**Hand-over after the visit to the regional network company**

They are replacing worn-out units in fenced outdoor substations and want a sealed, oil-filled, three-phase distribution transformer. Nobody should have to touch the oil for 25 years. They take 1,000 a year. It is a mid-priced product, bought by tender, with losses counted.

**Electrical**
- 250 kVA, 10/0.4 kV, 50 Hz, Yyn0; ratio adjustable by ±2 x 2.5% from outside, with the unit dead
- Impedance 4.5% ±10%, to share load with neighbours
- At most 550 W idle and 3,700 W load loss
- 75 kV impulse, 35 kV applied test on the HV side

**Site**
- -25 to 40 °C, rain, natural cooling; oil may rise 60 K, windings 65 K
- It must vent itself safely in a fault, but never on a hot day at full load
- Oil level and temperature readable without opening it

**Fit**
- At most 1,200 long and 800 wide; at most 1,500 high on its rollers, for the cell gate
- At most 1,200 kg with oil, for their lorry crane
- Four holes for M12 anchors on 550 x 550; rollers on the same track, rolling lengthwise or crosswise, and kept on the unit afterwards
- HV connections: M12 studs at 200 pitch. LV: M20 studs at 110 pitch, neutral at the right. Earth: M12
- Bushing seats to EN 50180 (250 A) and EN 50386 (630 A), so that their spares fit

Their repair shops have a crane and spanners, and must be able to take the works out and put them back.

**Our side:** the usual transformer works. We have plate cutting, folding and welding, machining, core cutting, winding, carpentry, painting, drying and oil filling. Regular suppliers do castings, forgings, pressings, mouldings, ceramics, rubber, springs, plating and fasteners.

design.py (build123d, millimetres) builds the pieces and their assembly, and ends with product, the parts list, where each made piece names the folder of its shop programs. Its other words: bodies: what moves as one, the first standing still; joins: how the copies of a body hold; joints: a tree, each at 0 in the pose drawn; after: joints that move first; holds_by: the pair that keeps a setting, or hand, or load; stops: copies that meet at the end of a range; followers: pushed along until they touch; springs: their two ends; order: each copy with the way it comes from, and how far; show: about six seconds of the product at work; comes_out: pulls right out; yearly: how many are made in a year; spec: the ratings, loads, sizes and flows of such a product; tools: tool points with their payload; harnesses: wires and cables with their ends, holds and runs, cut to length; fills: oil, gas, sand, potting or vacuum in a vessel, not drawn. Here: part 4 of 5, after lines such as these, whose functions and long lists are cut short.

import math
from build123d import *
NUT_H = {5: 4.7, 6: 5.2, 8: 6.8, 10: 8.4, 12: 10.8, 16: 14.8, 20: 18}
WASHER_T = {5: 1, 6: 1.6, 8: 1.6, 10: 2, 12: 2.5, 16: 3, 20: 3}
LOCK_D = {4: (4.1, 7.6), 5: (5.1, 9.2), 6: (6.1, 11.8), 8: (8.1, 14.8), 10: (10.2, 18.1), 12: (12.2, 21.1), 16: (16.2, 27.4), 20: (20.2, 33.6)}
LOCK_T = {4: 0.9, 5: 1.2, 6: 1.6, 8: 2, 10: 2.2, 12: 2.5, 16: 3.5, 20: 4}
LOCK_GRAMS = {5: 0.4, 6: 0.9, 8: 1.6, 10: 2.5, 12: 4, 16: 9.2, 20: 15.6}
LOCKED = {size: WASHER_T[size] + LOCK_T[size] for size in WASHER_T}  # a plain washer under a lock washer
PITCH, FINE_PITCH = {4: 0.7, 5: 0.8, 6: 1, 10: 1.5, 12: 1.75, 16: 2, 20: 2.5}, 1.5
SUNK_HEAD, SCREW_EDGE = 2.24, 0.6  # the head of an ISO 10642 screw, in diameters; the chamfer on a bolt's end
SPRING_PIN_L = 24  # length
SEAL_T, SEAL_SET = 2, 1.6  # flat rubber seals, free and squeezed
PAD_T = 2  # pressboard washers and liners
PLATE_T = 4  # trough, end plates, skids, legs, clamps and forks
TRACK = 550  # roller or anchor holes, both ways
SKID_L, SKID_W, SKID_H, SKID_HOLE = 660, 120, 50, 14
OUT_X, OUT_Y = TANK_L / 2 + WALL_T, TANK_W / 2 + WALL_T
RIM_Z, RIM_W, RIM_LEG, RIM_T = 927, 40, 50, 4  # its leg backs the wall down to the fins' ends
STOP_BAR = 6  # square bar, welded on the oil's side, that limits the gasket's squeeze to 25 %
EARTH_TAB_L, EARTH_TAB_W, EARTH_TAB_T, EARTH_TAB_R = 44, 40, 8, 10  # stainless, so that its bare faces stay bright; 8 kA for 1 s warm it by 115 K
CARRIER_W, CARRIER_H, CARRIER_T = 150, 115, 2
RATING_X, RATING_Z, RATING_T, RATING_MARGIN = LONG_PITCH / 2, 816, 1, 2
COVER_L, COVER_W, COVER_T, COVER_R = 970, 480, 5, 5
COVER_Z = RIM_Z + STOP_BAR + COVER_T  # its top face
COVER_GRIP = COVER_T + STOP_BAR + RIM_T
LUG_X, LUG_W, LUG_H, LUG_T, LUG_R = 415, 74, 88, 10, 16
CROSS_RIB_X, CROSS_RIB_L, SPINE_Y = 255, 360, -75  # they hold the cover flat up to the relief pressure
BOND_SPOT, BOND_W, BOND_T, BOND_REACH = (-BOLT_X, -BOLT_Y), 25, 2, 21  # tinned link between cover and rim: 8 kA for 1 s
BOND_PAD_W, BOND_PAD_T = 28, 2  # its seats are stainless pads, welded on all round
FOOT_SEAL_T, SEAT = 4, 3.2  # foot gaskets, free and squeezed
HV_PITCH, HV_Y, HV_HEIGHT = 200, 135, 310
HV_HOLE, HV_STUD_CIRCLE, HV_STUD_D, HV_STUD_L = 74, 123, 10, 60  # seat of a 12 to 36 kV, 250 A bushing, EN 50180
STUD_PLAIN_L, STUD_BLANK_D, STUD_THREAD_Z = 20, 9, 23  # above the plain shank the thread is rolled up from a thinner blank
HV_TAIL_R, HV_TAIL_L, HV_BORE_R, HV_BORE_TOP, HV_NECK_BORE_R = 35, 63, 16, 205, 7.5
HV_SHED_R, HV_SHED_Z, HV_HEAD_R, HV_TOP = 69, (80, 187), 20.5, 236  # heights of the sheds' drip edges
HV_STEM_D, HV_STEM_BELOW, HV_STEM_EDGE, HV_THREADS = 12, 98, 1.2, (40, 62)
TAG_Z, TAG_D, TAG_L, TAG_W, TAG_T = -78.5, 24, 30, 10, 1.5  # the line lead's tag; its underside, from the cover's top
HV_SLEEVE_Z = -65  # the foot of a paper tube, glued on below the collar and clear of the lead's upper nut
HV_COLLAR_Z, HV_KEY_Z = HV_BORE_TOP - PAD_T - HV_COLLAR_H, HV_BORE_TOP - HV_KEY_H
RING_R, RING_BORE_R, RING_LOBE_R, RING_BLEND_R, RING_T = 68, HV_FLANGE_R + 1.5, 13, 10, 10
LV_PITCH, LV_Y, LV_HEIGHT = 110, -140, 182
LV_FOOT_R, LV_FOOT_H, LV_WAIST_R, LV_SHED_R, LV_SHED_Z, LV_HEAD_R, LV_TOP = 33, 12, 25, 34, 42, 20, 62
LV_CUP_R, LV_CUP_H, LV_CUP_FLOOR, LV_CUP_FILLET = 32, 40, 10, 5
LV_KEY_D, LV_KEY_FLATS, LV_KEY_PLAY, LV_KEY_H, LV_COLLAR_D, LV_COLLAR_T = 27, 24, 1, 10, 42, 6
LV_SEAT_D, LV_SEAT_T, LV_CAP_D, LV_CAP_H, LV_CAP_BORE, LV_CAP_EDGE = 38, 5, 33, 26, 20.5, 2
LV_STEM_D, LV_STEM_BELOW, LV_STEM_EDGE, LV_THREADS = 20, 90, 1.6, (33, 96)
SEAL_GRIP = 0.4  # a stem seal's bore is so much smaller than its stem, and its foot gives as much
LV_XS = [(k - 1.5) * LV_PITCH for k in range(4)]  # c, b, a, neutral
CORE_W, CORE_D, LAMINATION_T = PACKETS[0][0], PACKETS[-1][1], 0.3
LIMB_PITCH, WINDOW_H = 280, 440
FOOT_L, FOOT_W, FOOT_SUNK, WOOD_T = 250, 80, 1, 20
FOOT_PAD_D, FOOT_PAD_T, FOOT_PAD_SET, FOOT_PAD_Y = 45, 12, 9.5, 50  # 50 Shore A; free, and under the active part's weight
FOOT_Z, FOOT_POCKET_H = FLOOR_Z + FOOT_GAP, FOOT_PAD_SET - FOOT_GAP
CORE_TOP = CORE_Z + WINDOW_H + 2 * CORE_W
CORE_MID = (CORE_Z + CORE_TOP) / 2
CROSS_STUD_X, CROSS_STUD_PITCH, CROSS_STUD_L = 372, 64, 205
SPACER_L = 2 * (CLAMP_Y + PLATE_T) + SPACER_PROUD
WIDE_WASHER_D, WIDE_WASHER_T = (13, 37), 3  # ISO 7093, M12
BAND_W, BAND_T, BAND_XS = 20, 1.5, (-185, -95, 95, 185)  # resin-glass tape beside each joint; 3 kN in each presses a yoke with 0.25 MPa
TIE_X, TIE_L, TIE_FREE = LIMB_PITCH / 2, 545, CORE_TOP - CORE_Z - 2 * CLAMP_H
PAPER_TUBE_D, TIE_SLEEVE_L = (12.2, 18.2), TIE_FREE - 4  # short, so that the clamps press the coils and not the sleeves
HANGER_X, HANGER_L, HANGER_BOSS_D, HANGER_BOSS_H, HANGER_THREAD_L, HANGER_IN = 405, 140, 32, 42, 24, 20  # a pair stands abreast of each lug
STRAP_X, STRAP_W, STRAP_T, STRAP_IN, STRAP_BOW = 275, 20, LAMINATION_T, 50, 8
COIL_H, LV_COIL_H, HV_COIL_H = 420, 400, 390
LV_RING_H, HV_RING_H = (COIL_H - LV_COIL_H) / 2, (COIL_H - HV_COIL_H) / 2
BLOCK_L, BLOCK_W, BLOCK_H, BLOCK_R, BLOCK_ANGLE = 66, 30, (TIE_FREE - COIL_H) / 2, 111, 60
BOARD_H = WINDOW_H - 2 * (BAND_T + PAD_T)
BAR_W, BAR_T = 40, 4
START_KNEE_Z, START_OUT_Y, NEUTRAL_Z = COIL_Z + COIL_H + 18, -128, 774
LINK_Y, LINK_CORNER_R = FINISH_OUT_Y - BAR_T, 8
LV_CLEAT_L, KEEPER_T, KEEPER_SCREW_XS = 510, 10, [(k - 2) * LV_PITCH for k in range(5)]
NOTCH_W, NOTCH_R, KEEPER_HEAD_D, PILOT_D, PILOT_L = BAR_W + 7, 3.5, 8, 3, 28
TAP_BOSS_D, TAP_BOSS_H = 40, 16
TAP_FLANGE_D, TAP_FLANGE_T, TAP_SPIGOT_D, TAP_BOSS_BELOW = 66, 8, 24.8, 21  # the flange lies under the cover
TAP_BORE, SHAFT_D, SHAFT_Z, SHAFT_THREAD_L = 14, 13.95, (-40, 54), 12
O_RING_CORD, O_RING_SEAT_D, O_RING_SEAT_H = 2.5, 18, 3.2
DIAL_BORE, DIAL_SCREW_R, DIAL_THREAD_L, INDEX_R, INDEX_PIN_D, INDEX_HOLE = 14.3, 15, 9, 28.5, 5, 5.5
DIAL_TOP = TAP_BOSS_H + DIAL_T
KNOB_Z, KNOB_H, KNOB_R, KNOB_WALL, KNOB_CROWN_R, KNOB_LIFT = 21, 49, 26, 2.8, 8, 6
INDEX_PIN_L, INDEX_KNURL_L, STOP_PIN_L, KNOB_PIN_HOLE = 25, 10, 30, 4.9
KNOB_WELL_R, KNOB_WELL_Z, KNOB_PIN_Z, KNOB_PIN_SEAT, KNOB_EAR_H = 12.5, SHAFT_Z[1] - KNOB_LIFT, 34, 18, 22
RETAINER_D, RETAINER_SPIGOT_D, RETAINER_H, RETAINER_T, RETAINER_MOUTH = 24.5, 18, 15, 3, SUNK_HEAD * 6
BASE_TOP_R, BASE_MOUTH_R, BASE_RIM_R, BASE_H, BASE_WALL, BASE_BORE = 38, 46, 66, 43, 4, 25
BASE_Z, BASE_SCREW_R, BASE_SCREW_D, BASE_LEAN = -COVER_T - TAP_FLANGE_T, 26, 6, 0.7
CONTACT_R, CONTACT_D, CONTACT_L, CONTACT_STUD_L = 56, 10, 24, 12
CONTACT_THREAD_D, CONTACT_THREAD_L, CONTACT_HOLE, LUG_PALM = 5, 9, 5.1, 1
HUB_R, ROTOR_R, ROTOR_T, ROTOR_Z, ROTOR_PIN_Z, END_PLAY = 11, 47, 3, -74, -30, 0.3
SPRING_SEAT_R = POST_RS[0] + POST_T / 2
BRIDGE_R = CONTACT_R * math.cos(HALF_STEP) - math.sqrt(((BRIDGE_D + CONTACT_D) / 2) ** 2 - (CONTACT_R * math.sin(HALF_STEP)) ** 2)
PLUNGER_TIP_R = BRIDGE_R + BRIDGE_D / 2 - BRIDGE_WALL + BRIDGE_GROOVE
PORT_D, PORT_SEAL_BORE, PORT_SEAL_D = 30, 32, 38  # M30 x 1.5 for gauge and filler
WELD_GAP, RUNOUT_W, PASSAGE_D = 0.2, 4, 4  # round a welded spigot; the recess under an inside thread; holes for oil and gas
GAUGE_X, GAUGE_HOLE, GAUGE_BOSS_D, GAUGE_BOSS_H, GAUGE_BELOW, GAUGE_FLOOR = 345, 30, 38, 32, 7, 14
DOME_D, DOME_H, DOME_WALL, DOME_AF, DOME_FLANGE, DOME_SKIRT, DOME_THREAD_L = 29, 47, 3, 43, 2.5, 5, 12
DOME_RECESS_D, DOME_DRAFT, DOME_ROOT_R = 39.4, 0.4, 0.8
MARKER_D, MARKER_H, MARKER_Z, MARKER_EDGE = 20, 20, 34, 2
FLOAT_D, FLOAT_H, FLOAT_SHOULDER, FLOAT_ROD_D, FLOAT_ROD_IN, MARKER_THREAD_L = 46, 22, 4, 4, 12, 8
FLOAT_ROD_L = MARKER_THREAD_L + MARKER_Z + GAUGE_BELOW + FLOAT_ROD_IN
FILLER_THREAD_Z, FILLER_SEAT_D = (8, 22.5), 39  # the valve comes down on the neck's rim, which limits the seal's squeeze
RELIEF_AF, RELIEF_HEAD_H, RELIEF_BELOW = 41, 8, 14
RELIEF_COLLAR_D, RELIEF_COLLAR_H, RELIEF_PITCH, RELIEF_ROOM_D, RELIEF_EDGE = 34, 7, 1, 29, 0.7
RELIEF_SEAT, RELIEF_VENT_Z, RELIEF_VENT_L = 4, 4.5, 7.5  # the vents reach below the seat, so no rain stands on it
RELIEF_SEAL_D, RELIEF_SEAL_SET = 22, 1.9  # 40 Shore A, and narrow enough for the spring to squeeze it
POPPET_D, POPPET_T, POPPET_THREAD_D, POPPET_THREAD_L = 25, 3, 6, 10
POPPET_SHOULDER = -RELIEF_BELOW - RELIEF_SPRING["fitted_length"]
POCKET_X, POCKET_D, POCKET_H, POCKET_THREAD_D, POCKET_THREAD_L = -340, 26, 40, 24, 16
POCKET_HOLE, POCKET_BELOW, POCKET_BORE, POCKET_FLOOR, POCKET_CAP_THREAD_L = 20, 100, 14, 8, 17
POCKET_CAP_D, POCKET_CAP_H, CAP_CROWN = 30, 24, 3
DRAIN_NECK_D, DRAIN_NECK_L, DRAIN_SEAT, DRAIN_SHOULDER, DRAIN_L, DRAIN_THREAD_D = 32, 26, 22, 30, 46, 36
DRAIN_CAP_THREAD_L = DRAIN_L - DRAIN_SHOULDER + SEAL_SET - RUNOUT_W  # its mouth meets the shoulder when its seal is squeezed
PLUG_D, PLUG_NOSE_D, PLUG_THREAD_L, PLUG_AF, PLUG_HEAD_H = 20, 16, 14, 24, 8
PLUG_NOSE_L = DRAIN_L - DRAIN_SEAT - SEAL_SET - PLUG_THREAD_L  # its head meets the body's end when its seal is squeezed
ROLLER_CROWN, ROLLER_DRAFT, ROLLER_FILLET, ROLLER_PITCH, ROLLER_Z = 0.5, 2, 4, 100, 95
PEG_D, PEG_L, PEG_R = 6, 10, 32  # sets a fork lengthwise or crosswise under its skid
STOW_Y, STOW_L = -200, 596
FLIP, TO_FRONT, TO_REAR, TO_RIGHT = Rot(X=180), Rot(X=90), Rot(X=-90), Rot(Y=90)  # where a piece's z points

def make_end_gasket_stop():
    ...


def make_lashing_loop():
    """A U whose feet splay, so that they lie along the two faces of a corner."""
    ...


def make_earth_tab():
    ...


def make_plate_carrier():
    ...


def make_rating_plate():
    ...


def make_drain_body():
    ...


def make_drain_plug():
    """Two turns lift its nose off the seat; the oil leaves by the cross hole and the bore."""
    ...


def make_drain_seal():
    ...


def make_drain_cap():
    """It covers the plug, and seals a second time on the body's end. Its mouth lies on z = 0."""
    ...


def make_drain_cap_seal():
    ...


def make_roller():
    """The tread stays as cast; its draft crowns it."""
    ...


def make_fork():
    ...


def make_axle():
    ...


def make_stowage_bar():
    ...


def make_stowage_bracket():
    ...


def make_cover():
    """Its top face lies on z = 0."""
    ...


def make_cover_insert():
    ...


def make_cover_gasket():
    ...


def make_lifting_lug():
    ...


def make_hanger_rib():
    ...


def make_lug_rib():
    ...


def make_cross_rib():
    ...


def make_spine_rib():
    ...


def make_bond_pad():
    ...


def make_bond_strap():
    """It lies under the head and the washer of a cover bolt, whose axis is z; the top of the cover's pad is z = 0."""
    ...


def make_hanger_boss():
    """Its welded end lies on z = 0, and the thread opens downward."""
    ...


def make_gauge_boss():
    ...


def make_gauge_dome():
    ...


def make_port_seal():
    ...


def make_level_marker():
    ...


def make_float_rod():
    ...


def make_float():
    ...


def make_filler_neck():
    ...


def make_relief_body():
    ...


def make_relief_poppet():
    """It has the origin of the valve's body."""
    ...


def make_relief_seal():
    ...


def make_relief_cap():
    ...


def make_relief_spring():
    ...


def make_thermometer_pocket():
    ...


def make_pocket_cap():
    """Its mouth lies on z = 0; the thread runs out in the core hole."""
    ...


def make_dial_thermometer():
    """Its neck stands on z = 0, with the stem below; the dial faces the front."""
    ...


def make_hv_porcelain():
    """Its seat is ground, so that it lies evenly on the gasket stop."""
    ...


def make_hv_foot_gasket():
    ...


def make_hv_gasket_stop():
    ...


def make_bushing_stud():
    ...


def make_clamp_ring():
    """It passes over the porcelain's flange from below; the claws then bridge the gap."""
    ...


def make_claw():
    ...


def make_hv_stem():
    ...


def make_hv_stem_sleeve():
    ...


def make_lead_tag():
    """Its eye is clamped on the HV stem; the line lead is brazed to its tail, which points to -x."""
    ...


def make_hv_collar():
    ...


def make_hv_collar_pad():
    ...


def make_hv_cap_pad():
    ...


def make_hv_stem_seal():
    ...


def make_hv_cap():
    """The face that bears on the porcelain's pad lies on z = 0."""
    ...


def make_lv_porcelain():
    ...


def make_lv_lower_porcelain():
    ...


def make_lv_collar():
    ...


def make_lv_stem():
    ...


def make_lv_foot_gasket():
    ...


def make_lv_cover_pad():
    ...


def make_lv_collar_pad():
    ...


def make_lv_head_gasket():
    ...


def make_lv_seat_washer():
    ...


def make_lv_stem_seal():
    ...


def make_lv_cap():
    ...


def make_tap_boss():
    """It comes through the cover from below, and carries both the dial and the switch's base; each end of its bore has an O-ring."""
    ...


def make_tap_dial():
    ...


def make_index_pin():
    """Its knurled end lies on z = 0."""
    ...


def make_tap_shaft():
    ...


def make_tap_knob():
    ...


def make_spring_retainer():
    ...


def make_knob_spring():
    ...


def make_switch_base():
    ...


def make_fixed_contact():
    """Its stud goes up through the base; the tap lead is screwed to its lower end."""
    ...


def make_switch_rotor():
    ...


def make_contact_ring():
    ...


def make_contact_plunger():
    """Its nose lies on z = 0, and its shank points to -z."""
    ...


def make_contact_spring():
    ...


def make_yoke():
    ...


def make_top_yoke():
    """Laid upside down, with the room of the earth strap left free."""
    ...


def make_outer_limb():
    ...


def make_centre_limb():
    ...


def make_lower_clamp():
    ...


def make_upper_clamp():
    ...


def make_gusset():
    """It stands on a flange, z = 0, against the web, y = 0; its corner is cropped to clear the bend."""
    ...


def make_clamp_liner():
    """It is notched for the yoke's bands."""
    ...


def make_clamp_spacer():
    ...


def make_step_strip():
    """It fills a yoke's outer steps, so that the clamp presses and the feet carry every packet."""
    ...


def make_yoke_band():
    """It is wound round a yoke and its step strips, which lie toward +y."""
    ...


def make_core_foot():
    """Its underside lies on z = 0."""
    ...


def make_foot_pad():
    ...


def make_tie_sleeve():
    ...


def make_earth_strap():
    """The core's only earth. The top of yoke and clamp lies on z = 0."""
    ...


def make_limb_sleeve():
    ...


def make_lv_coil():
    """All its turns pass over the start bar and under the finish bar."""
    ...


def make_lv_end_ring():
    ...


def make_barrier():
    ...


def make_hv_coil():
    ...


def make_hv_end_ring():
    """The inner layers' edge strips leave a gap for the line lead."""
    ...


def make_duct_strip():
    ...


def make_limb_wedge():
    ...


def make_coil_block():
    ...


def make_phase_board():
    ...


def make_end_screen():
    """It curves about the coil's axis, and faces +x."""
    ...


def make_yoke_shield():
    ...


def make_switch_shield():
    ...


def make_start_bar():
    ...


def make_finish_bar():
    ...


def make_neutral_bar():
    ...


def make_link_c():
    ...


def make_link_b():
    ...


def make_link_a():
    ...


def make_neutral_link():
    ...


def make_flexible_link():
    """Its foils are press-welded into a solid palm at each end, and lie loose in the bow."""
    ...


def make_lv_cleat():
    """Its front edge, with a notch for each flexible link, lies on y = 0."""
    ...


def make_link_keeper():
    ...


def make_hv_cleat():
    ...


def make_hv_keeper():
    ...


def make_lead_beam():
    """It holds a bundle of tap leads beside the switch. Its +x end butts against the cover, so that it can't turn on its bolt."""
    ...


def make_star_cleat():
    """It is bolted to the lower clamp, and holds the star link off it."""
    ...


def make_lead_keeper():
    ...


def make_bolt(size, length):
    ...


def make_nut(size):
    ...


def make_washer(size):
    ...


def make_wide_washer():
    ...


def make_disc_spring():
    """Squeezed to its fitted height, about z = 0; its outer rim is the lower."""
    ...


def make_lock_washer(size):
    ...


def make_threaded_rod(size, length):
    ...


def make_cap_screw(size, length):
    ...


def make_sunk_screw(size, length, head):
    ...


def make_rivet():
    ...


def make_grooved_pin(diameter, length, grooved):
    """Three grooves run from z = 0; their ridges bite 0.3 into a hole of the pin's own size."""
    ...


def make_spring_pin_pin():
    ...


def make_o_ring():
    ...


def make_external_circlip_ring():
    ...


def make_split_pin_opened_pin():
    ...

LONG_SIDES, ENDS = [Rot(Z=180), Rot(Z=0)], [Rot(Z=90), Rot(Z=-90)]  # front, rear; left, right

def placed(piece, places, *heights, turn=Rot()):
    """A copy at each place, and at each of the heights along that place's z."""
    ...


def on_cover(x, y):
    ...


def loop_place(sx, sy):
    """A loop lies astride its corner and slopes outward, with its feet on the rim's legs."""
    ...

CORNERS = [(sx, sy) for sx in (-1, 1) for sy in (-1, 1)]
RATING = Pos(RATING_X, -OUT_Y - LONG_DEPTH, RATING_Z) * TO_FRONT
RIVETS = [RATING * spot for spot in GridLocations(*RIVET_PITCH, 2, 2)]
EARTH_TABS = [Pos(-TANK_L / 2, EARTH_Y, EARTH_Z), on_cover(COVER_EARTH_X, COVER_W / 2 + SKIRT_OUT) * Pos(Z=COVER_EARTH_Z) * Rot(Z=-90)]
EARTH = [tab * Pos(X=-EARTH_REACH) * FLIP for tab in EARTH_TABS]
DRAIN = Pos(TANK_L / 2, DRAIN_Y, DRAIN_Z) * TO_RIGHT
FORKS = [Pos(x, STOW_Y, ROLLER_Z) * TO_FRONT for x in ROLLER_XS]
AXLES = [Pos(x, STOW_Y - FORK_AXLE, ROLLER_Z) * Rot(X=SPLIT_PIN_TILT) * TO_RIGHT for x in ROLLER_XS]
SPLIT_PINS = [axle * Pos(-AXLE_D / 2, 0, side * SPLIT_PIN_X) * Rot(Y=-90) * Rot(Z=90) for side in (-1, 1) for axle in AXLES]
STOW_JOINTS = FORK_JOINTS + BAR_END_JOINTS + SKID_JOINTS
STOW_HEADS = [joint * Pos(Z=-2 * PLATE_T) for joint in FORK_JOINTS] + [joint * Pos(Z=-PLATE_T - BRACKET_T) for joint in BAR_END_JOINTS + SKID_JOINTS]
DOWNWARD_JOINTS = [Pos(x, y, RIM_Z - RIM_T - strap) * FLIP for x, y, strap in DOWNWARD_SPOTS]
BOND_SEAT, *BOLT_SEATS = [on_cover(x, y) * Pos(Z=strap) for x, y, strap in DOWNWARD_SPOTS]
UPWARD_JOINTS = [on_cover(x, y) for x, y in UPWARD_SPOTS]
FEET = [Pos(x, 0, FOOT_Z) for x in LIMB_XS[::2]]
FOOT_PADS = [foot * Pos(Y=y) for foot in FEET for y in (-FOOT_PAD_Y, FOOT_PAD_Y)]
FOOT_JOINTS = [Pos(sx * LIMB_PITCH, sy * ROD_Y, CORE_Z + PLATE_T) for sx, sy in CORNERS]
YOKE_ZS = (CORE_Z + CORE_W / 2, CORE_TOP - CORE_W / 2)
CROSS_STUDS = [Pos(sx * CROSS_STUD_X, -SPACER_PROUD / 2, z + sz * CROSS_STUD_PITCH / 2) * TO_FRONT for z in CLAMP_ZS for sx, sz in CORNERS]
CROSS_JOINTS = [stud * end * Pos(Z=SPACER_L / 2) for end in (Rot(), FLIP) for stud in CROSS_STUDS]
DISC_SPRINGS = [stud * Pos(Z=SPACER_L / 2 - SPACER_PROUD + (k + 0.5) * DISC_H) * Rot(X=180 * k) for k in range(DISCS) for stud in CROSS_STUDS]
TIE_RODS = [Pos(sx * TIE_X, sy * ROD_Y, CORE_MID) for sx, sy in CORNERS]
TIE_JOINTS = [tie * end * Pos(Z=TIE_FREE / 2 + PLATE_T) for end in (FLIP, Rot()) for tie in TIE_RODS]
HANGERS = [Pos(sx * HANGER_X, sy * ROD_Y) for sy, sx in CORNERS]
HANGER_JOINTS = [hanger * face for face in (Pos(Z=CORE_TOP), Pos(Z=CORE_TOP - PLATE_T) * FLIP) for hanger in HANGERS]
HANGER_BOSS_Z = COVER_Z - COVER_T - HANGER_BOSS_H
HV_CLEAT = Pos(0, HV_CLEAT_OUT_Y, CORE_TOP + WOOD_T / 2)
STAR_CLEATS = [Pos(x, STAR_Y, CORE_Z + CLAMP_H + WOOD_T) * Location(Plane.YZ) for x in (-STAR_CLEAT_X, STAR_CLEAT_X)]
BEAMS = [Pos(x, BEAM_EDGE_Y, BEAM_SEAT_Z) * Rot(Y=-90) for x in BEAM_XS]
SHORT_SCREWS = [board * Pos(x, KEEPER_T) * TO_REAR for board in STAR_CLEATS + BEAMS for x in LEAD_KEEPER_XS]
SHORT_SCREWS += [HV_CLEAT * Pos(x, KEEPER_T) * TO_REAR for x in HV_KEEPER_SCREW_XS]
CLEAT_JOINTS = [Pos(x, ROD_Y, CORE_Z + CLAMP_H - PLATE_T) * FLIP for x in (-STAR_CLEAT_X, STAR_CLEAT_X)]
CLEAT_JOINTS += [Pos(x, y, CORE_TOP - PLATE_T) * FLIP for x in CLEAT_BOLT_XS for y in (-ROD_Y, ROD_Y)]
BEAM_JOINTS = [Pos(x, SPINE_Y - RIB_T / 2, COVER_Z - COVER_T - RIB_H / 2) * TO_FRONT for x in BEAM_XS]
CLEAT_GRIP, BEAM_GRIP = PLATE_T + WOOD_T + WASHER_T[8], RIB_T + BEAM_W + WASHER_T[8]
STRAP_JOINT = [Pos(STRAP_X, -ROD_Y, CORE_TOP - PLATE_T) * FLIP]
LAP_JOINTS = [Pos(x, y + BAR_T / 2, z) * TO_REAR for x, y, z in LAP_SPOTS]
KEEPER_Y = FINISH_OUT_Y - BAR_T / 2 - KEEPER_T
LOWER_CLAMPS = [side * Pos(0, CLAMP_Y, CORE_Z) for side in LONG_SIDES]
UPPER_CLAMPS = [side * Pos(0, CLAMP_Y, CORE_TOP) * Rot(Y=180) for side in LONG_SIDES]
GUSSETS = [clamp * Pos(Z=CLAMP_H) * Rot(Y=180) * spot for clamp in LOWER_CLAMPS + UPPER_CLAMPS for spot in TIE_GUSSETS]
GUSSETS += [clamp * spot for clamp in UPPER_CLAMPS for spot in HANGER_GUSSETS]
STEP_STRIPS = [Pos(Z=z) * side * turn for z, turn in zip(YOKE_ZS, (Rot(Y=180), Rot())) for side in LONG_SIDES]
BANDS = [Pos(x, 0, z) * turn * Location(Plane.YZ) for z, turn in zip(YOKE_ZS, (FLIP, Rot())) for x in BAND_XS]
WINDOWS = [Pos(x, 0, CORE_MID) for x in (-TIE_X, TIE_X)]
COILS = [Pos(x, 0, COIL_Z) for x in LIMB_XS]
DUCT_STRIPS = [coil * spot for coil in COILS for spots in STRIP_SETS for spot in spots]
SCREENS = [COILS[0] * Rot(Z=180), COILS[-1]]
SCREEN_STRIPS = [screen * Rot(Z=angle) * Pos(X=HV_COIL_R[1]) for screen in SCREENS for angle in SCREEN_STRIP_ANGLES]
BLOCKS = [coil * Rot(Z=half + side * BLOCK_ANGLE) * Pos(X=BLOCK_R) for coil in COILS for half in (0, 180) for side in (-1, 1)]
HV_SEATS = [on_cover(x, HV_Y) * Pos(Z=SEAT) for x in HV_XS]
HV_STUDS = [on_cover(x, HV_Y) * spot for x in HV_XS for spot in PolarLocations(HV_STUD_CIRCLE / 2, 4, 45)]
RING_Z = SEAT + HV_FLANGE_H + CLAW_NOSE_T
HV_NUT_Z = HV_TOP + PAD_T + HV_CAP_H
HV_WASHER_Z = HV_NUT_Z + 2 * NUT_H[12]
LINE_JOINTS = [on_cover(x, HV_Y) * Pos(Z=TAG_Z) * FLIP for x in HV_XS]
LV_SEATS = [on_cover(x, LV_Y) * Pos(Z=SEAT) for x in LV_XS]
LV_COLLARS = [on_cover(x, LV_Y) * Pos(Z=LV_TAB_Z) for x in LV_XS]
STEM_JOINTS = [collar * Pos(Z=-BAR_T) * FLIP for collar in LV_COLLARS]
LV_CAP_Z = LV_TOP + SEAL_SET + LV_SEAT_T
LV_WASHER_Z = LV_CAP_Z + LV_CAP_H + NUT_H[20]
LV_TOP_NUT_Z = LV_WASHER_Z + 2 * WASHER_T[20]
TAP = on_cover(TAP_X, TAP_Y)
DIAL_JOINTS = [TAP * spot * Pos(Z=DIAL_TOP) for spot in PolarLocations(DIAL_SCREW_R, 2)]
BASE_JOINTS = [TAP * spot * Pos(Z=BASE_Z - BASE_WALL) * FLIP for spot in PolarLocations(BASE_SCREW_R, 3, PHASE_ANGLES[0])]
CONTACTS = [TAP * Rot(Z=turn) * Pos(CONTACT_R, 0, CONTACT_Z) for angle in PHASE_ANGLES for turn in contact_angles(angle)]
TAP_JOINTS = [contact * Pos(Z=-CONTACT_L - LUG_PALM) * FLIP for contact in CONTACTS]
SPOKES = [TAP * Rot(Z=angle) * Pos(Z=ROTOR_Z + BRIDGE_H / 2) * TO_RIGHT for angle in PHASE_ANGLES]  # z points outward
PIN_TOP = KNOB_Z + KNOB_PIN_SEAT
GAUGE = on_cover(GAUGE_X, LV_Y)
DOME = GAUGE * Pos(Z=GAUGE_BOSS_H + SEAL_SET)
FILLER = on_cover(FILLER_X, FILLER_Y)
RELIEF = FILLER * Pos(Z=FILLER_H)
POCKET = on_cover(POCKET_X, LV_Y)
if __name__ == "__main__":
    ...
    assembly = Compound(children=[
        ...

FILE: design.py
        *placed(make_end_gasket_stop(), [end * Pos(0, OUT_X + STOP_BAR / 2, RIM_Z) for end in ENDS]),  # End gasket stop
        *placed(make_lashing_loop(), [loop_place(*corner) for corner in CORNERS]),  # Lashing loop
        RATING * make_plate_carrier(),  # Plate carrier-1
        RATING * Pos(Z=CARRIER_T) * make_rating_plate(),  # Rating plate-1
        *placed(make_rivet(), RIVETS, CARRIER_T + RATING_T),  # Rivet
        *placed(make_earth_tab(), EARTH_TABS),  # Earth tab
        *placed(make_bolt(12, 40), EARTH, -EARTH_TAB_T - WASHER_T[12], turn=FLIP),  # Earth bolt
        *placed(make_washer(12), EARTH, -EARTH_TAB_T - WASHER_T[12], 0),  # Earth washer
        *placed(make_lock_washer(12), EARTH, WASHER_T[12]),  # Earth lock washer
        *placed(make_nut(12), EARTH, LOCKED[12]),  # Earth nut
        DRAIN * make_drain_body(),  # Drain body-1
        DRAIN * Pos(Z=DRAIN_SEAT + SEAL_SET - SEAL_T) * make_drain_seal(),  # Drain seal-1
        DRAIN * Pos(Z=DRAIN_SEAT + SEAL_SET) * make_drain_plug(),  # Drain plug-1
        DRAIN * Pos(Z=DRAIN_SHOULDER) * make_drain_cap(),  # Drain cap-1
        DRAIN * Pos(Z=DRAIN_L + SEAL_SET - SEAL_T) * make_drain_cap_seal(),  # Drain cap seal-1

        Pos(0, STOW_Y + PLATE_T, ROLLER_Z) * TO_FRONT * make_stowage_bar(),  # Stowage bar-1
        *placed(make_stowage_bracket(), [Pos(x, STOW_Y, SKID_H) for x in (-TRACK / 2, TRACK / 2)]),  # Stowage bracket
        *placed(make_fork(), FORKS),  # Fork
        *placed(make_grooved_pin(PEG_D, PEG_L, PEG_L), [fork * Pos(Y=-PEG_R) for fork in FORKS], -PLATE_T),  # Fork peg
        *placed(make_roller(), AXLES),  # Roller
        *placed(make_axle(), AXLES),  # Axle
        *placed(make_split_pin_opened_pin(), SPLIT_PINS),  # Split pin
        *placed(make_bolt(12, 30), STOW_HEADS, turn=FLIP),  # Roller bolt
        *placed(make_washer(12), STOW_JOINTS),  # Roller washer
        *placed(make_lock_washer(12), STOW_JOINTS, WASHER_T[12]),  # Roller lock washer
        *placed(make_nut(12), STOW_JOINTS, LOCKED[12]),  # Roller nut

        Pos(Z=COVER_Z) * make_cover(),  # Cover-1
        *placed(make_cover_insert(), [on_cover(x + LV_PITCH / 2, LV_Y) for x in LV_XS[:3]]),  # Cover insert
        *placed(make_lifting_lug(), [on_cover(x, 0) for x in (-LUG_X, LUG_X)]),  # Lifting lug
        *placed(make_hanger_boss(), HANGERS, COVER_Z - COVER_T),  # Hanger boss
        *placed(make_hanger_rib(), [side * Pos(X=HANGER_X) for side in LONG_SIDES], COVER_Z - COVER_T),  # Hanger rib
        *placed(make_lug_rib(), [side * Pos(X=(CROSS_RIB_X + HANGER_X) / 2) for side in LONG_SIDES], COVER_Z - COVER_T),  # Lug rib
        *placed(make_cross_rib(), [end * Pos(Y=CROSS_RIB_X) for end in ENDS], COVER_Z - COVER_T),  # Cross rib
        Pos(0, SPINE_Y, COVER_Z - COVER_T) * make_spine_rib(),  # Spine rib-1
        *placed(make_lead_beam(), BEAMS),  # Lead beam
        Pos(Z=RIM_Z + STOP_BAR / 2) * make_cover_gasket(),  # Cover gasket-1
        *placed(make_bond_pad(), [on_cover(*BOND_SPOT)], -COVER_GRIP - BOND_PAD_T, 0),  # Bond pad
        on_cover(*BOND_SPOT) * Pos(Z=BOND_PAD_T) * Rot(Z=180) * make_bond_strap(),  # Bond strap-1
        BOND_SEAT * make_bolt(10, 40),  # Bond bolt-1
        *placed(make_bolt(10, 30), BOLT_SEATS),  # Cover bolt
        *placed(make_bolt(10, 40), UPWARD_JOINTS, -COVER_GRIP, turn=FLIP),  # Upward bolt
        *placed(make_washer(10), DOWNWARD_JOINTS + UPWARD_JOINTS),  # Cover washer
        *placed(make_lock_washer(10), DOWNWARD_JOINTS + UPWARD_JOINTS, WASHER_T[10]),  # Cover lock washer
        *placed(make_nut(10), DOWNWARD_JOINTS + UPWARD_JOINTS, LOCKED[10]),  # Cover nut

        GAUGE * make_gauge_boss(),  # Gauge boss-1
        DOME * make_gauge_dome(),  # Gauge dome-1
        *placed(make_port_seal(), [DOME, RELIEF], -(SEAL_T + SEAL_SET) / 2),  # Port seal
        GAUGE * Pos(Z=MARKER_Z) * make_level_marker(),  # Level marker-1
        GAUGE * Pos(Z=-GAUGE_BELOW - FLOAT_ROD_IN) * make_float_rod(),  # Float rod-1
        GAUGE * Pos(Z=-GAUGE_BELOW) * make_float(),  # Float-1
        FILLER * make_filler_neck(),  # Filler neck-1
        RELIEF * make_relief_body(),  # Relief body-1
        RELIEF * make_relief_poppet(),  # Relief poppet-1
        RELIEF * Pos(Z=RELIEF_SEAT + RELIEF_SEAL_SET - SEAL_T) * make_relief_seal(),  # Relief seal-1
        RELIEF * Pos(Z=POPPET_SHOULDER) * make_relief_spring(),  # Relief spring-1
        RELIEF * Pos(Z=POPPET_SHOULDER) * FLIP * make_washer(POPPET_THREAD_D),  # Relief washer-1
        RELIEF * Pos(Z=POPPET_SHOULDER - WASHER_T[POPPET_THREAD_D]) * FLIP * make_lock_washer(POPPET_THREAD_D),  # Relief lock washer-1
        RELIEF * Pos(Z=POPPET_SHOULDER - LOCKED[POPPET_THREAD_D]) * FLIP * make_nut(POPPET_THREAD_D),  # Relief nut-1
        RELIEF * Pos(Z=RELIEF_HEAD_H) * make_relief_cap(),  # Relief cap-1
        POCKET * make_thermometer_pocket(),  # Thermometer pocket-1
        POCKET * Pos(Z=POCKET_H - POCKET_THREAD_L) * make_pocket_cap(),  # Pocket cap-1
        POCKET * Pos(Z=POCKET_H - POCKET_THREAD_L + POCKET_CAP_H) * make_dial_thermometer(),  # Dial thermometer-1

        *placed(make_hv_porcelain(), HV_SEATS),  # HV porcelain
        *placed(make_hv_foot_gasket(), HV_SEATS, -(FOOT_SEAL_T + SEAT) / 2),  # HV foot gasket
        *placed(make_hv_gasket_stop(), HV_SEATS, -SEAT),  # HV gasket stop
        *placed(make_bushing_stud(), HV_STUDS),  # Bushing stud
        *placed(make_claw(), HV_STUDS, RING_Z),  # Claw
        *placed(make_clamp_ring(), HV_SEATS, RING_Z - SEAT, turn=Rot(Z=45)),  # Clamp ring
        *placed(make_washer(10), HV_STUDS, RING_Z + RING_T),  # Ring washer
        *placed(make_lock_washer(10), HV_STUDS, RING_Z + RING_T + WASHER_T[10]),  # Ring lock washer
        *placed(make_nut(10), HV_STUDS, RING_Z + RING_T + LOCKED[10]),  # Ring nut
        *placed(make_hv_stem(), HV_SEATS, -SEAT - HV_STEM_BELOW),  # HV stem
        *placed(make_hv_collar(), HV_SEATS, HV_COLLAR_Z),  # HV collar
        *placed(make_hv_stem_sleeve(), HV_SEATS, HV_SLEEVE_Z),  # HV stem sleeve
        *placed(make_hv_collar_pad(), HV_SEATS, HV_BORE_TOP - PAD_T),  # HV collar pad
        *placed(make_hv_cap_pad(), HV_SEATS, HV_TOP),  # HV cap pad
        *placed(make_hv_stem_seal(), HV_SEATS, HV_TOP - SEAL_GRIP),  # HV stem seal
        *placed(make_hv_cap(), HV_SEATS, HV_TOP + PAD_T),  # HV cap
        *placed(make_nut(12), HV_SEATS, HV_NUT_Z, HV_NUT_Z + NUT_H[12], HV_WASHER_Z + 2 * WASHER_T[12] + LOCK_T[12]),  # HV nut
        *placed(make_washer(12), HV_SEATS, HV_WASHER_Z, HV_WASHER_Z + WASHER_T[12]),  # HV washer
        *placed(make_lock_washer(12), HV_SEATS, HV_WASHER_Z + 2 * WASHER_T[12]),  # HV lock washer
        *placed(make_lead_tag(), LINE_JOINTS, -TAG_T),  # Lead tag
        *placed(make_washer(12), LINE_JOINTS, -TAG_T - WASHER_T[12], 0),  # HV lead washer
        *placed(make_lock_washer(12), LINE_JOINTS, WASHER_T[12]),  # HV lead lock washer
        *placed(make_nut(12), LINE_JOINTS, -TAG_T - WASHER_T[12] - NUT_H[12], LOCKED[12], turn=Rot(Z=30)),  # HV lead nut

        *placed(make_lv_porcelain(), LV_SEATS),  # LV porcelain

        *placed(make_lv_foot_gasket(), LV_SEATS, -(FOOT_SEAL_T + SEAT) / 2),  # LV foot gasket
        *placed(make_lv_cover_pad(), LV_COLLARS, LV_COLLAR_T + PAD_T + LV_CUP_H),  # LV cover pad
        *placed(make_lv_lower_porcelain(), LV_COLLARS, LV_COLLAR_T + PAD_T),  # LV lower porcelain
        *placed(make_lv_collar_pad(), LV_COLLARS, LV_COLLAR_T),  # LV collar pad
        *placed(make_lv_collar(), LV_COLLARS),  # LV collar
        *placed(make_lv_stem(), LV_SEATS, -SEAT - LV_STEM_BELOW),  # LV stem
        *placed(make_lv_head_gasket(), LV_SEATS, LV_TOP - (SEAL_T - SEAL_SET) / 2),  # LV head gasket
        *placed(make_lv_seat_washer(), LV_SEATS, LV_TOP + SEAL_SET),  # LV seat washer
        *placed(make_lv_stem_seal(), LV_SEATS, LV_CAP_Z - SEAL_GRIP),  # LV stem seal
        *placed(make_lv_cap(), LV_SEATS, LV_CAP_Z),  # LV cap
        *placed(make_nut(20), LV_SEATS, LV_CAP_Z + LV_CAP_H, LV_TOP_NUT_Z, LV_TOP_NUT_Z + NUT_H[20]),  # LV nut
        *placed(make_washer(20), LV_SEATS, LV_WASHER_Z, LV_WASHER_Z + WASHER_T[20]),  # LV washer
        *placed(make_washer(20), STEM_JOINTS),  # Link washer
        *placed(make_lock_washer(20), STEM_JOINTS, WASHER_T[20]),  # Link lock washer
        *placed(make_nut(20), STEM_JOINTS, LOCKED[20]),  # Link nut

        TAP * make_tap_boss(),  # Tap boss-1
        *placed(make_o_ring(), [TAP], TAP_BOSS_H - O_RING_SEAT_H / 2, O_RING_SEAT_H / 2 - TAP_BOSS_BELOW),  # Shaft O-ring
        TAP * Pos(Z=TAP_BOSS_H) * make_tap_dial(),  # Tap dial-1
        *placed(make_lock_washer(4), DIAL_JOINTS),  # Dial lock washer
        *placed(make_cap_screw(4, 10), DIAL_JOINTS, LOCK_T[4]),  # Dial screw
        TAP * make_tap_shaft(),  # Tap shaft-1
        TAP * Pos(Z=DIAL_TOP + 0.05) * make_external_circlip_ring(),  # Shaft circlip-1
        *placed(make_spring_pin_pin(), [TAP], ROTOR_PIN_Z, KNOB_PIN_Z, turn=TO_RIGHT * Pos(Z=SPRING_PIN_L / 2)),  # Cross pin
        TAP * Pos(Z=KNOB_Z) * make_tap_knob(),  # Tap knob-1
        TAP * Pos(0, -INDEX_R, PIN_TOP) * FLIP * make_index_pin(),  # Index pin-1
        TAP * Pos(0, INDEX_R, PIN_TOP) * FLIP * make_grooved_pin(INDEX_PIN_D, STOP_PIN_L, STOP_PIN_L / 2),  # Stop pin-1
        TAP * Pos(Z=KNOB_WELL_Z) * make_knob_spring(),  # Knob spring-1
        TAP * Pos(Z=SHAFT_Z[1]) * make_spring_retainer(),  # Spring retainer-1
        TAP * Pos(Z=SHAFT_Z[1] + RETAINER_H) * make_sunk_screw(6, 25, RETAINER_MOUTH),  # Retainer screw-1
        TAP * Pos(Z=BASE_Z) * make_switch_base(),  # Switch base-1
        *placed(make_washer(6), BASE_JOINTS),  # Switch washer
        *placed(make_lock_washer(6), BASE_JOINTS, WASHER_T[6]),  # Switch lock washer
        *placed(make_bolt(6, 14), BASE_JOINTS, LOCKED[6]),  # Switch screw
        *placed(make_fixed_contact(), CONTACTS),  # Fixed contact
        *placed(make_washer(5), CONTACTS, BASE_WALL),  # Contact washer
        *placed(make_lock_washer(5), CONTACTS, BASE_WALL + WASHER_T[5]),  # Contact lock washer
        *placed(make_nut(5), CONTACTS, BASE_WALL + LOCKED[5]),  # Contact nut
        *placed(make_washer(5), TAP_JOINTS),  # Tap lead washer
        *placed(make_lock_washer(5), TAP_JOINTS, WASHER_T[5]),  # Tap lead lock washer
        *placed(make_bolt(5, 10), TAP_JOINTS, LOCKED[5]),  # Tap lead screw
        TAP * Pos(Z=ROTOR_Z) * make_switch_rotor(),  # Switch rotor-1
        *placed(make_contact_ring(), SPOKES, BRIDGE_R, turn=Rot(Y=-90)),  # Contact ring
        *placed(make_contact_plunger(), SPOKES, PLUNGER_TIP_R),  # Contact plunger
        *placed(make_contact_spring(), SPOKES, SPRING_SEAT_R),  # Contact spring

        Pos(Z=YOKE_ZS[0]) * make_yoke(),  # Yoke-1
        Pos(Z=YOKE_ZS[1]) * FLIP * make_top_yoke(),  # Top yoke-1
        *placed(make_outer_limb(), [side * Pos(LIMB_PITCH, 0, CORE_MID) for side in LONG_SIDES]),  # Outer limb
        Pos(Z=CORE_MID) * make_centre_limb(),  # Centre limb-1
        *placed(make_step_strip(), STEP_STRIPS),  # Step strip
        *placed(make_yoke_band(), BANDS),  # Yoke band
        *placed(make_lower_clamp(), LOWER_CLAMPS),  # Lower clamp
        *placed(make_upper_clamp(), UPPER_CLAMPS),  # Upper clamp
        *placed(make_gusset(), GUSSETS),  # Gusset
        *placed(make_clamp_liner(), LOWER_CLAMPS + UPPER_CLAMPS),  # Clamp liner
        *placed(make_clamp_spacer(), CROSS_STUDS, -SPACER_L / 2),  # Clamp spacer
        *placed(make_threaded_rod(12, CROSS_STUD_L), CROSS_STUDS, CROSS_STUD_L / 2),  # Cross stud
        *placed(make_disc_spring(), DISC_SPRINGS),  # Clamp disc spring
        *placed(make_wide_washer(), CROSS_JOINTS),  # Cross washer
        *placed(make_lock_washer(12), CROSS_JOINTS, WIDE_WASHER_T),  # Cross lock washer
        *placed(make_nut(12), CROSS_JOINTS, WIDE_WASHER_T + LOCK_T[12]),  # Cross nut
        *placed(make_threaded_rod(12, TIE_L), TIE_RODS, TIE_L / 2),  # Tie rod
        *placed(make_tie_sleeve(), TIE_RODS, -TIE_SLEEVE_L / 2),  # Tie sleeve
        *placed(make_washer(12), TIE_JOINTS),  # Tie washer
        *placed(make_nut(12), TIE_JOINTS, WASHER_T[12]),  # Tie nut
        *placed(make_nut(12), TIE_JOINTS, WASHER_T[12] + NUT_H[12], turn=Rot(Z=30)),  # Tie lock nut
        *placed(make_core_foot(), FEET),  # Core foot
        *placed(make_foot_pad(), FOOT_PADS, FOOT_POCKET_H - (FOOT_PAD_T + FOOT_PAD_SET) / 2),  # Foot pad
        *placed(make_sunk_screw(10, 40, SUNK_HEAD * 10), FOOT_JOINTS, FOOT_SUNK - PLATE_T - WOOD_T, turn=FLIP),  # Foot screw
        *placed(make_washer(10), FOOT_JOINTS),  # Foot washer
        *placed(make_lock_washer(10), FOOT_JOINTS, WASHER_T[10]),  # Foot lock washer
        *placed(make_nut(10), FOOT_JOINTS, LOCKED[10]),  # Foot nut
        *placed(make_threaded_rod(16, HANGER_L), HANGERS, HANGER_BOSS_Z + HANGER_IN),  # Hanger
        *placed(make_nut(16), HANGERS, HANGER_BOSS_Z, turn=FLIP),  # Hanger lock nut
        *placed(make_washer(16), HANGER_JOINTS),  # Hanger washer
        *placed(make_lock_washer(16), HANGER_JOINTS, WASHER_T[16]),  # Hanger lock washer
        *placed(make_nut(16), HANGER_JOINTS, LOCKED[16]),  # Hanger nut
        Pos(STRAP_X, 0, CORE_TOP) * make_earth_strap(),  # Earth strap-1
        *placed(make_bolt(8, 20), STRAP_JOINT, -PLATE_T - STRAP_T - WASHER_T[8], turn=FLIP),  # Strap bolt
        *placed(make_washer(8), STRAP_JOINT, -PLATE_T - STRAP_T - WASHER_T[8]),  # Strap washer
        *placed(make_lock_washer(8), STRAP_JOINT),  # Strap lock washer
        *placed(make_nut(8), STRAP_JOINT, LOCK_T[8]),  # Strap nut

        *placed(make_limb_sleeve(), COILS),  # Limb sleeve
        *placed(make_duct_strip(), DUCT_STRIPS + SCREEN_STRIPS),  # Duct strip
        *placed(make_lv_coil(), COILS, LV_RING_H),  # LV coil
        *placed(make_lv_end_ring(), COILS, 0, COIL_H - LV_RING_H),  # LV end ring
        *placed(make_barrier(), COILS),  # Barrier
        *placed(make_hv_coil(), COILS, HV_RING_H),  # HV coil
        *placed(make_hv_end_ring(), COILS, 0, COIL_H - HV_RING_H),  # HV end ring
        *placed(make_coil_block(), BLOCKS, -BLOCK_H, COIL_H),  # Coil block
        *placed(make_limb_wedge(), [coil * side * Pos(Y=CORE_D / 2) for coil in COILS for side in LONG_SIDES]),  # Limb wedge
        *placed(make_phase_board(), WINDOWS),  # Phase board
        *placed(make_end_screen(), SCREENS),  # End screen
        *placed(make_yoke_shield(), WINDOWS, -BOARD_H / 2 - PAD_T, BOARD_H / 2),  # Yoke shield
        Pos(Z=CORE_TOP + BAND_T) * make_switch_shield(),  # Switch shield-1

        *placed(make_start_bar(), COILS),  # Start bar
        *placed(make_finish_bar(), COILS),  # Finish bar
        Pos(0, START_OUT_Y - BAR_T, NEUTRAL_Z) * make_neutral_bar(),  # Neutral bar-1
        Pos(LV_XS[0], LINK_Y, NEUTRAL_Z) * TO_FRONT * make_link_c(),  # Link c-1
        Pos(LV_XS[1], LINK_Y, NEUTRAL_Z) * TO_FRONT * make_link_b(),  # Link b-1
        Pos(LV_XS[2], LINK_Y, NEUTRAL_Z) * TO_FRONT * make_link_a(),  # Link a-1
        Pos(Z=NEUTRAL_Z) * make_neutral_link(),  # Neutral link-1
        *placed(make_flexible_link(), [Pos(X=x) for x in LV_XS]),  # Flexible link
        *placed(make_bolt(10, 25), LAP_JOINTS, -2 * BAR_T - WASHER_T[10], turn=FLIP),  # Bar bolt
        *placed(make_washer(10), LAP_JOINTS, -2 * BAR_T - WASHER_T[10], 0),  # Bar washer
        *placed(make_lock_washer(10), LAP_JOINTS, WASHER_T[10]),  # Bar lock washer
        *placed(make_nut(10), LAP_JOINTS, LOCKED[10]),  # Bar nut
        Pos(0, KEEPER_Y + KEEPER_T, CORE_TOP) * make_lv_cleat(),  # LV cleat-1
        Pos(0, KEEPER_Y, CORE_TOP) * make_link_keeper(),  # Link keeper-1
        *placed(make_sunk_screw(4, 35, KEEPER_HEAD_D), [Pos(x, KEEPER_Y, CORE_TOP + WOOD_T / 2) * TO_FRONT for x in KEEPER_SCREW_XS]),  # Keeper screw
        HV_CLEAT * make_hv_cleat(),  # HV cleat-1
        HV_CLEAT * make_hv_keeper(),  # HV keeper-1
        *placed(make_star_cleat(), STAR_CLEATS),  # Star cleat
        *placed(make_lead_keeper(), STAR_CLEATS + BEAMS),  # Lead keeper
        *placed(make_sunk_screw(4, 30, KEEPER_HEAD_D), SHORT_SCREWS),  # Short keeper screw
        *placed(make_bolt(8, 40), CLEAT_JOINTS, -CLEAT_GRIP, turn=FLIP),  # Cleat bolt
        *placed(make_washer(8), CLEAT_JOINTS, -CLEAT_GRIP),  # Cleat washer
        *placed(make_bolt(8, 65), BEAM_JOINTS, -BEAM_GRIP, turn=FLIP),  # Beam bolt
        *placed(make_washer(8), BEAM_JOINTS, -BEAM_GRIP),  # Beam washer
        *placed(make_lock_washer(8), CLEAT_JOINTS + BEAM_JOINTS),  # Cleat lock washer
        *placed(make_nut(8), CLEAT_JOINTS + BEAM_JOINTS, LOCK_T[8]),  # Cleat nut
    ])


# ================================================================ Pieces
STEEL, BRASS, COPPER, STAINLESS = "mild steel S235", "brass C360", "copper ETP", "stainless steel 304"
RUBBER, WOOD, CORE_STEEL = "rubber NBR", "densified wood", "grain-oriented electrical steel"
PAINT, ZINC, YELLOW_ZINC, GLAZE = "#d9d6cd paint", "zinc steel", "#9c8c48 zinc steel", "#38140f glaze"
PAPER, CORE_GREY = "#c39a62 card", "#5b6066 steel"
RUSTLESS = {"finish": "stainless steel", "material": STAINLESS}
RUSTLESS_SPRING = {**RUSTLESS, "material": "stainless spring steel 301"}


def made(material, finish, *names):
    threads = {name: {"threads": THREADS[name]} for name in names if name in THREADS}
    return {name: {"folder": name.lower().replace(" ", "_"), "material": material, "finish": finish, **threads.get(name, {})} for name in names}


def bought(standard, *names, finish=ZINC, **more):
    return {name: {"bought": standard, "finish": finish, **more} for name in names}


def lock_washers(size, *names):
    inside, outside = LOCK_D[size]
    return bought(f"spring lock washer M{size}, DIN 127 B, {inside} x {outside} x {LOCK_T[size]}", *names, material=ZINC, grams=LOCK_GRAMS[size])


def thread(male, diameter, pitch, start, end):
    return {"male": male, "d": diameter, "pitch": pitch, "from": [0, 0, start], "to": [0, 0, end]}


def stem_threads(diameter, length, lengths):
    return [thread(True, diameter, PITCH[diameter], 0, lengths[0]), thread(True, diameter, PITCH[diameter], length - lengths[1], length)]


RUNOUT = 2 * FINE_PITCH
THREADS = {
    "Drain body": [thread(True, DRAIN_THREAD_D, FINE_PITCH, DRAIN_SHOULDER + RUNOUT, DRAIN_L),
                   thread(False, PLUG_D, FINE_PITCH, DRAIN_SEAT + RUNOUT_W, DRAIN_L)],
    "Drain plug": [thread(True, PLUG_D, FINE_PITCH, PLUG_NOSE_L, PLUG_NOSE_L + PLUG_THREAD_L - RUNOUT)],
    "Drain cap": [thread(False, DRAIN_THREAD_D, FINE_PITCH, 0, DRAIN_CAP_THREAD_L)],
    "Hanger boss": [thread(False, 16, PITCH[16], -HANGER_BOSS_H, HANGER_THREAD_L - HANGER_BOSS_H)],
    "Gauge boss": [thread(False, PORT_D, FINE_PITCH, GAUGE_FLOOR + RUNOUT_W, GAUGE_BOSS_H)],
    "Gauge dome": [thread(True, PORT_D, FINE_PITCH, -DOME_THREAD_L, -DOME_ROOT_R)],
    "Level marker": [thread(False, FLOAT_ROD_D, PITCH[FLOAT_ROD_D], 0, MARKER_THREAD_L + 2)],
    "Float rod": [thread(True, FLOAT_ROD_D, PITCH[FLOAT_ROD_D], FLOAT_ROD_L - MARKER_THREAD_L - 2, FLOAT_ROD_L)],
    "Filler neck": [thread(False, PORT_D, FINE_PITCH, *FILLER_THREAD_Z)],
    "Relief body": [thread(True, PORT_D, FINE_PITCH, -RELIEF_BELOW, -RUNOUT),
                    thread(True, RELIEF_COLLAR_D, RELIEF_PITCH, RELIEF_HEAD_H + 2 * RELIEF_PITCH, RELIEF_HEAD_H + RELIEF_COLLAR_H)],
    "Relief cap": [thread(False, RELIEF_COLLAR_D, RELIEF_PITCH, 0, RELIEF_COLLAR_H)],
    "Relief poppet": [thread(True, POPPET_THREAD_D, PITCH[POPPET_THREAD_D], POPPET_SHOULDER - POPPET_THREAD_L, POPPET_SHOULDER - 2 * PITCH[POPPET_THREAD_D])],
    "Thermometer pocket": [thread(True, POCKET_THREAD_D, FINE_PITCH, POCKET_H - POCKET_THREAD_L + RUNOUT, POCKET_H)],
    "Pocket cap": [thread(False, POCKET_THREAD_D, FINE_PITCH, 0, POCKET_CAP_THREAD_L)],
    "Bushing stud": [thread(True, HV_STUD_D, PITCH[HV_STUD_D], STUD_THREAD_Z, HV_STUD_L)],
    "HV stem": stem_threads(HV_STEM_D, HV_STEM_BELOW + HV_HEIGHT, HV_THREADS),
    "LV stem": stem_threads(LV_STEM_D, LV_STEM_BELOW + LV_HEIGHT, LV_THREADS),
    "Tap shaft": [thread(False, 6, PITCH[6], SHAFT_Z[1] - SHAFT_THREAD_L, SHAFT_Z[1])],
    "Fixed contact": [thread(True, CONTACT_THREAD_D, PITCH[CONTACT_THREAD_D], BASE_WALL - 1, CONTACT_STUD_L),
                      thread(False, CONTACT_THREAD_D, PITCH[CONTACT_THREAD_D], -CONTACT_L, CONTACT_THREAD_L - CONTACT_L)],
}

PIECES = {
    **made(STEEL, PAINT, "Trough", "End plate", "Drain end plate", "Skid", "End leg", "Locator", "Long fin rod", "End fin rod"),
    **made(STEEL, PAINT, "Long rim", "End rim", "Long gasket stop", "End gasket stop", "Lashing loop", "Plate carrier"),
    **made(STEEL, PAINT, "Long fin wall", "End fin wall", "Long brace", "End brace"),
    **made("aluminium 5052-H32", "#38363a anodised aluminium", "Rating plate"),
    **made(STEEL, PAINT, "Drain body"),
    **made(BRASS, "brass", "Drain plug"),
    **made(STEEL, ZINC, "Drain cap", "Stowage bar", "Axle"),
    **made(STEEL, YELLOW_ZINC, "Stowage bracket", "Fork"),
    **made("cast iron", PAINT, "Roller"),

    **made(STEEL, PAINT, "Cover", "Lifting lug", "Hanger boss", "Hanger rib", "Lug rib", "Cross rib", "Spine rib", "Clamp ring"),
    **made(COPPER, "tin", "Bond strap"),
    **made(STEEL, PAINT, "Gauge boss", "Filler neck", "Thermometer pocket", "Pocket cap"),
    **made(STAINLESS, PAINT, "Cover insert", "Tap boss"),
    **made(STAINLESS, "stainless steel", "Earth tab", "Bond pad"),
    **made(RUBBER, "black rubber", "Cover gasket", "Relief seal", "Drain seal", "Drain cap seal", "Foot pad"),
    **made("PSU", "clear", "Gauge dome"),
    **made("PA6", "#c0283c plastic", "Level marker"),
    **made("aluminium 6061-T6", "aluminium", "Float rod"),
    **made("foam", "black plastic", "Float"),  # hard closed-cell NBR foam
    **made(BRASS, "brass", "Relief body", "Relief cap", "Relief poppet"),

    **made("porcelain", GLAZE, "HV porcelain", "LV porcelain", "LV lower porcelain"),
    **made("aluminium A356", "aluminium", "Claw"),
    **made("G10 laminate", "black plastic", "HV gasket stop"),
    **made(STAINLESS, "stainless steel", "Bushing stud"),
    **made(BRASS, "brass", "HV stem", "LV stem", "HV collar", "HV cap", "LV collar", "LV seat washer", "LV cap"),
    **made(RUBBER, "black rubber", "HV foot gasket", "HV stem seal", "LV head gasket", "LV stem seal"),
    **made(RUBBER, "#c8504a rubber", "LV foot gasket", "Port seal"),
    **made("pressboard", PAPER, "HV collar pad", "HV cap pad", "LV cover pad", "LV collar pad"),

    **made(STAINLESS, "stainless steel", "Tap dial", "Knob spring", "Relief spring"),
    **made("stainless steel 303", "stainless steel", "Spring retainer", "Index pin"),
    **made("ASA", "#d09a98 plastic", "Tap knob"),
    **made("PBT-GF30 V0", "#d8cfb4 plastic", "Switch base", "Switch rotor"),
    **made(BRASS, "silver", "Fixed contact"),
    **made(BRASS, "brass", "Tap shaft", "Contact plunger"),
    **made(COPPER, "silver", "Contact ring"),
    **made("spring steel", "steel", "Contact spring"),

    **made(CORE_STEEL, CORE_GREY, "Yoke", "Top yoke", "Outer limb", "Centre limb"),
    **made(STEEL, "#7a3328 paint", "Lower clamp", "Upper clamp", "Gusset", "Clamp spacer"),
    **made("pressboard", PAPER, "Clamp liner", "Duct strip", "Limb wedge", "Phase board", "End screen", "Yoke shield", "Switch shield"),
    **made("insulation winding", PAPER, "Tie sleeve", "HV stem sleeve", "Limb sleeve", "Barrier", "LV end ring", "HV end ring"),
    **made("insulation winding", "#d8cfb4 plastic", "Yoke band"),
    **made("copper winding", "copper", "LV coil", "HV coil"),
    **made(WOOD, "beech", "Core foot", "Step strip", "Coil block", "LV cleat", "Link keeper"),
    **made(WOOD, "beech", "HV cleat", "HV keeper", "Lead beam", "Star cleat", "Lead keeper"),
    **made(COPPER, "copper", "Start bar", "Finish bar"),
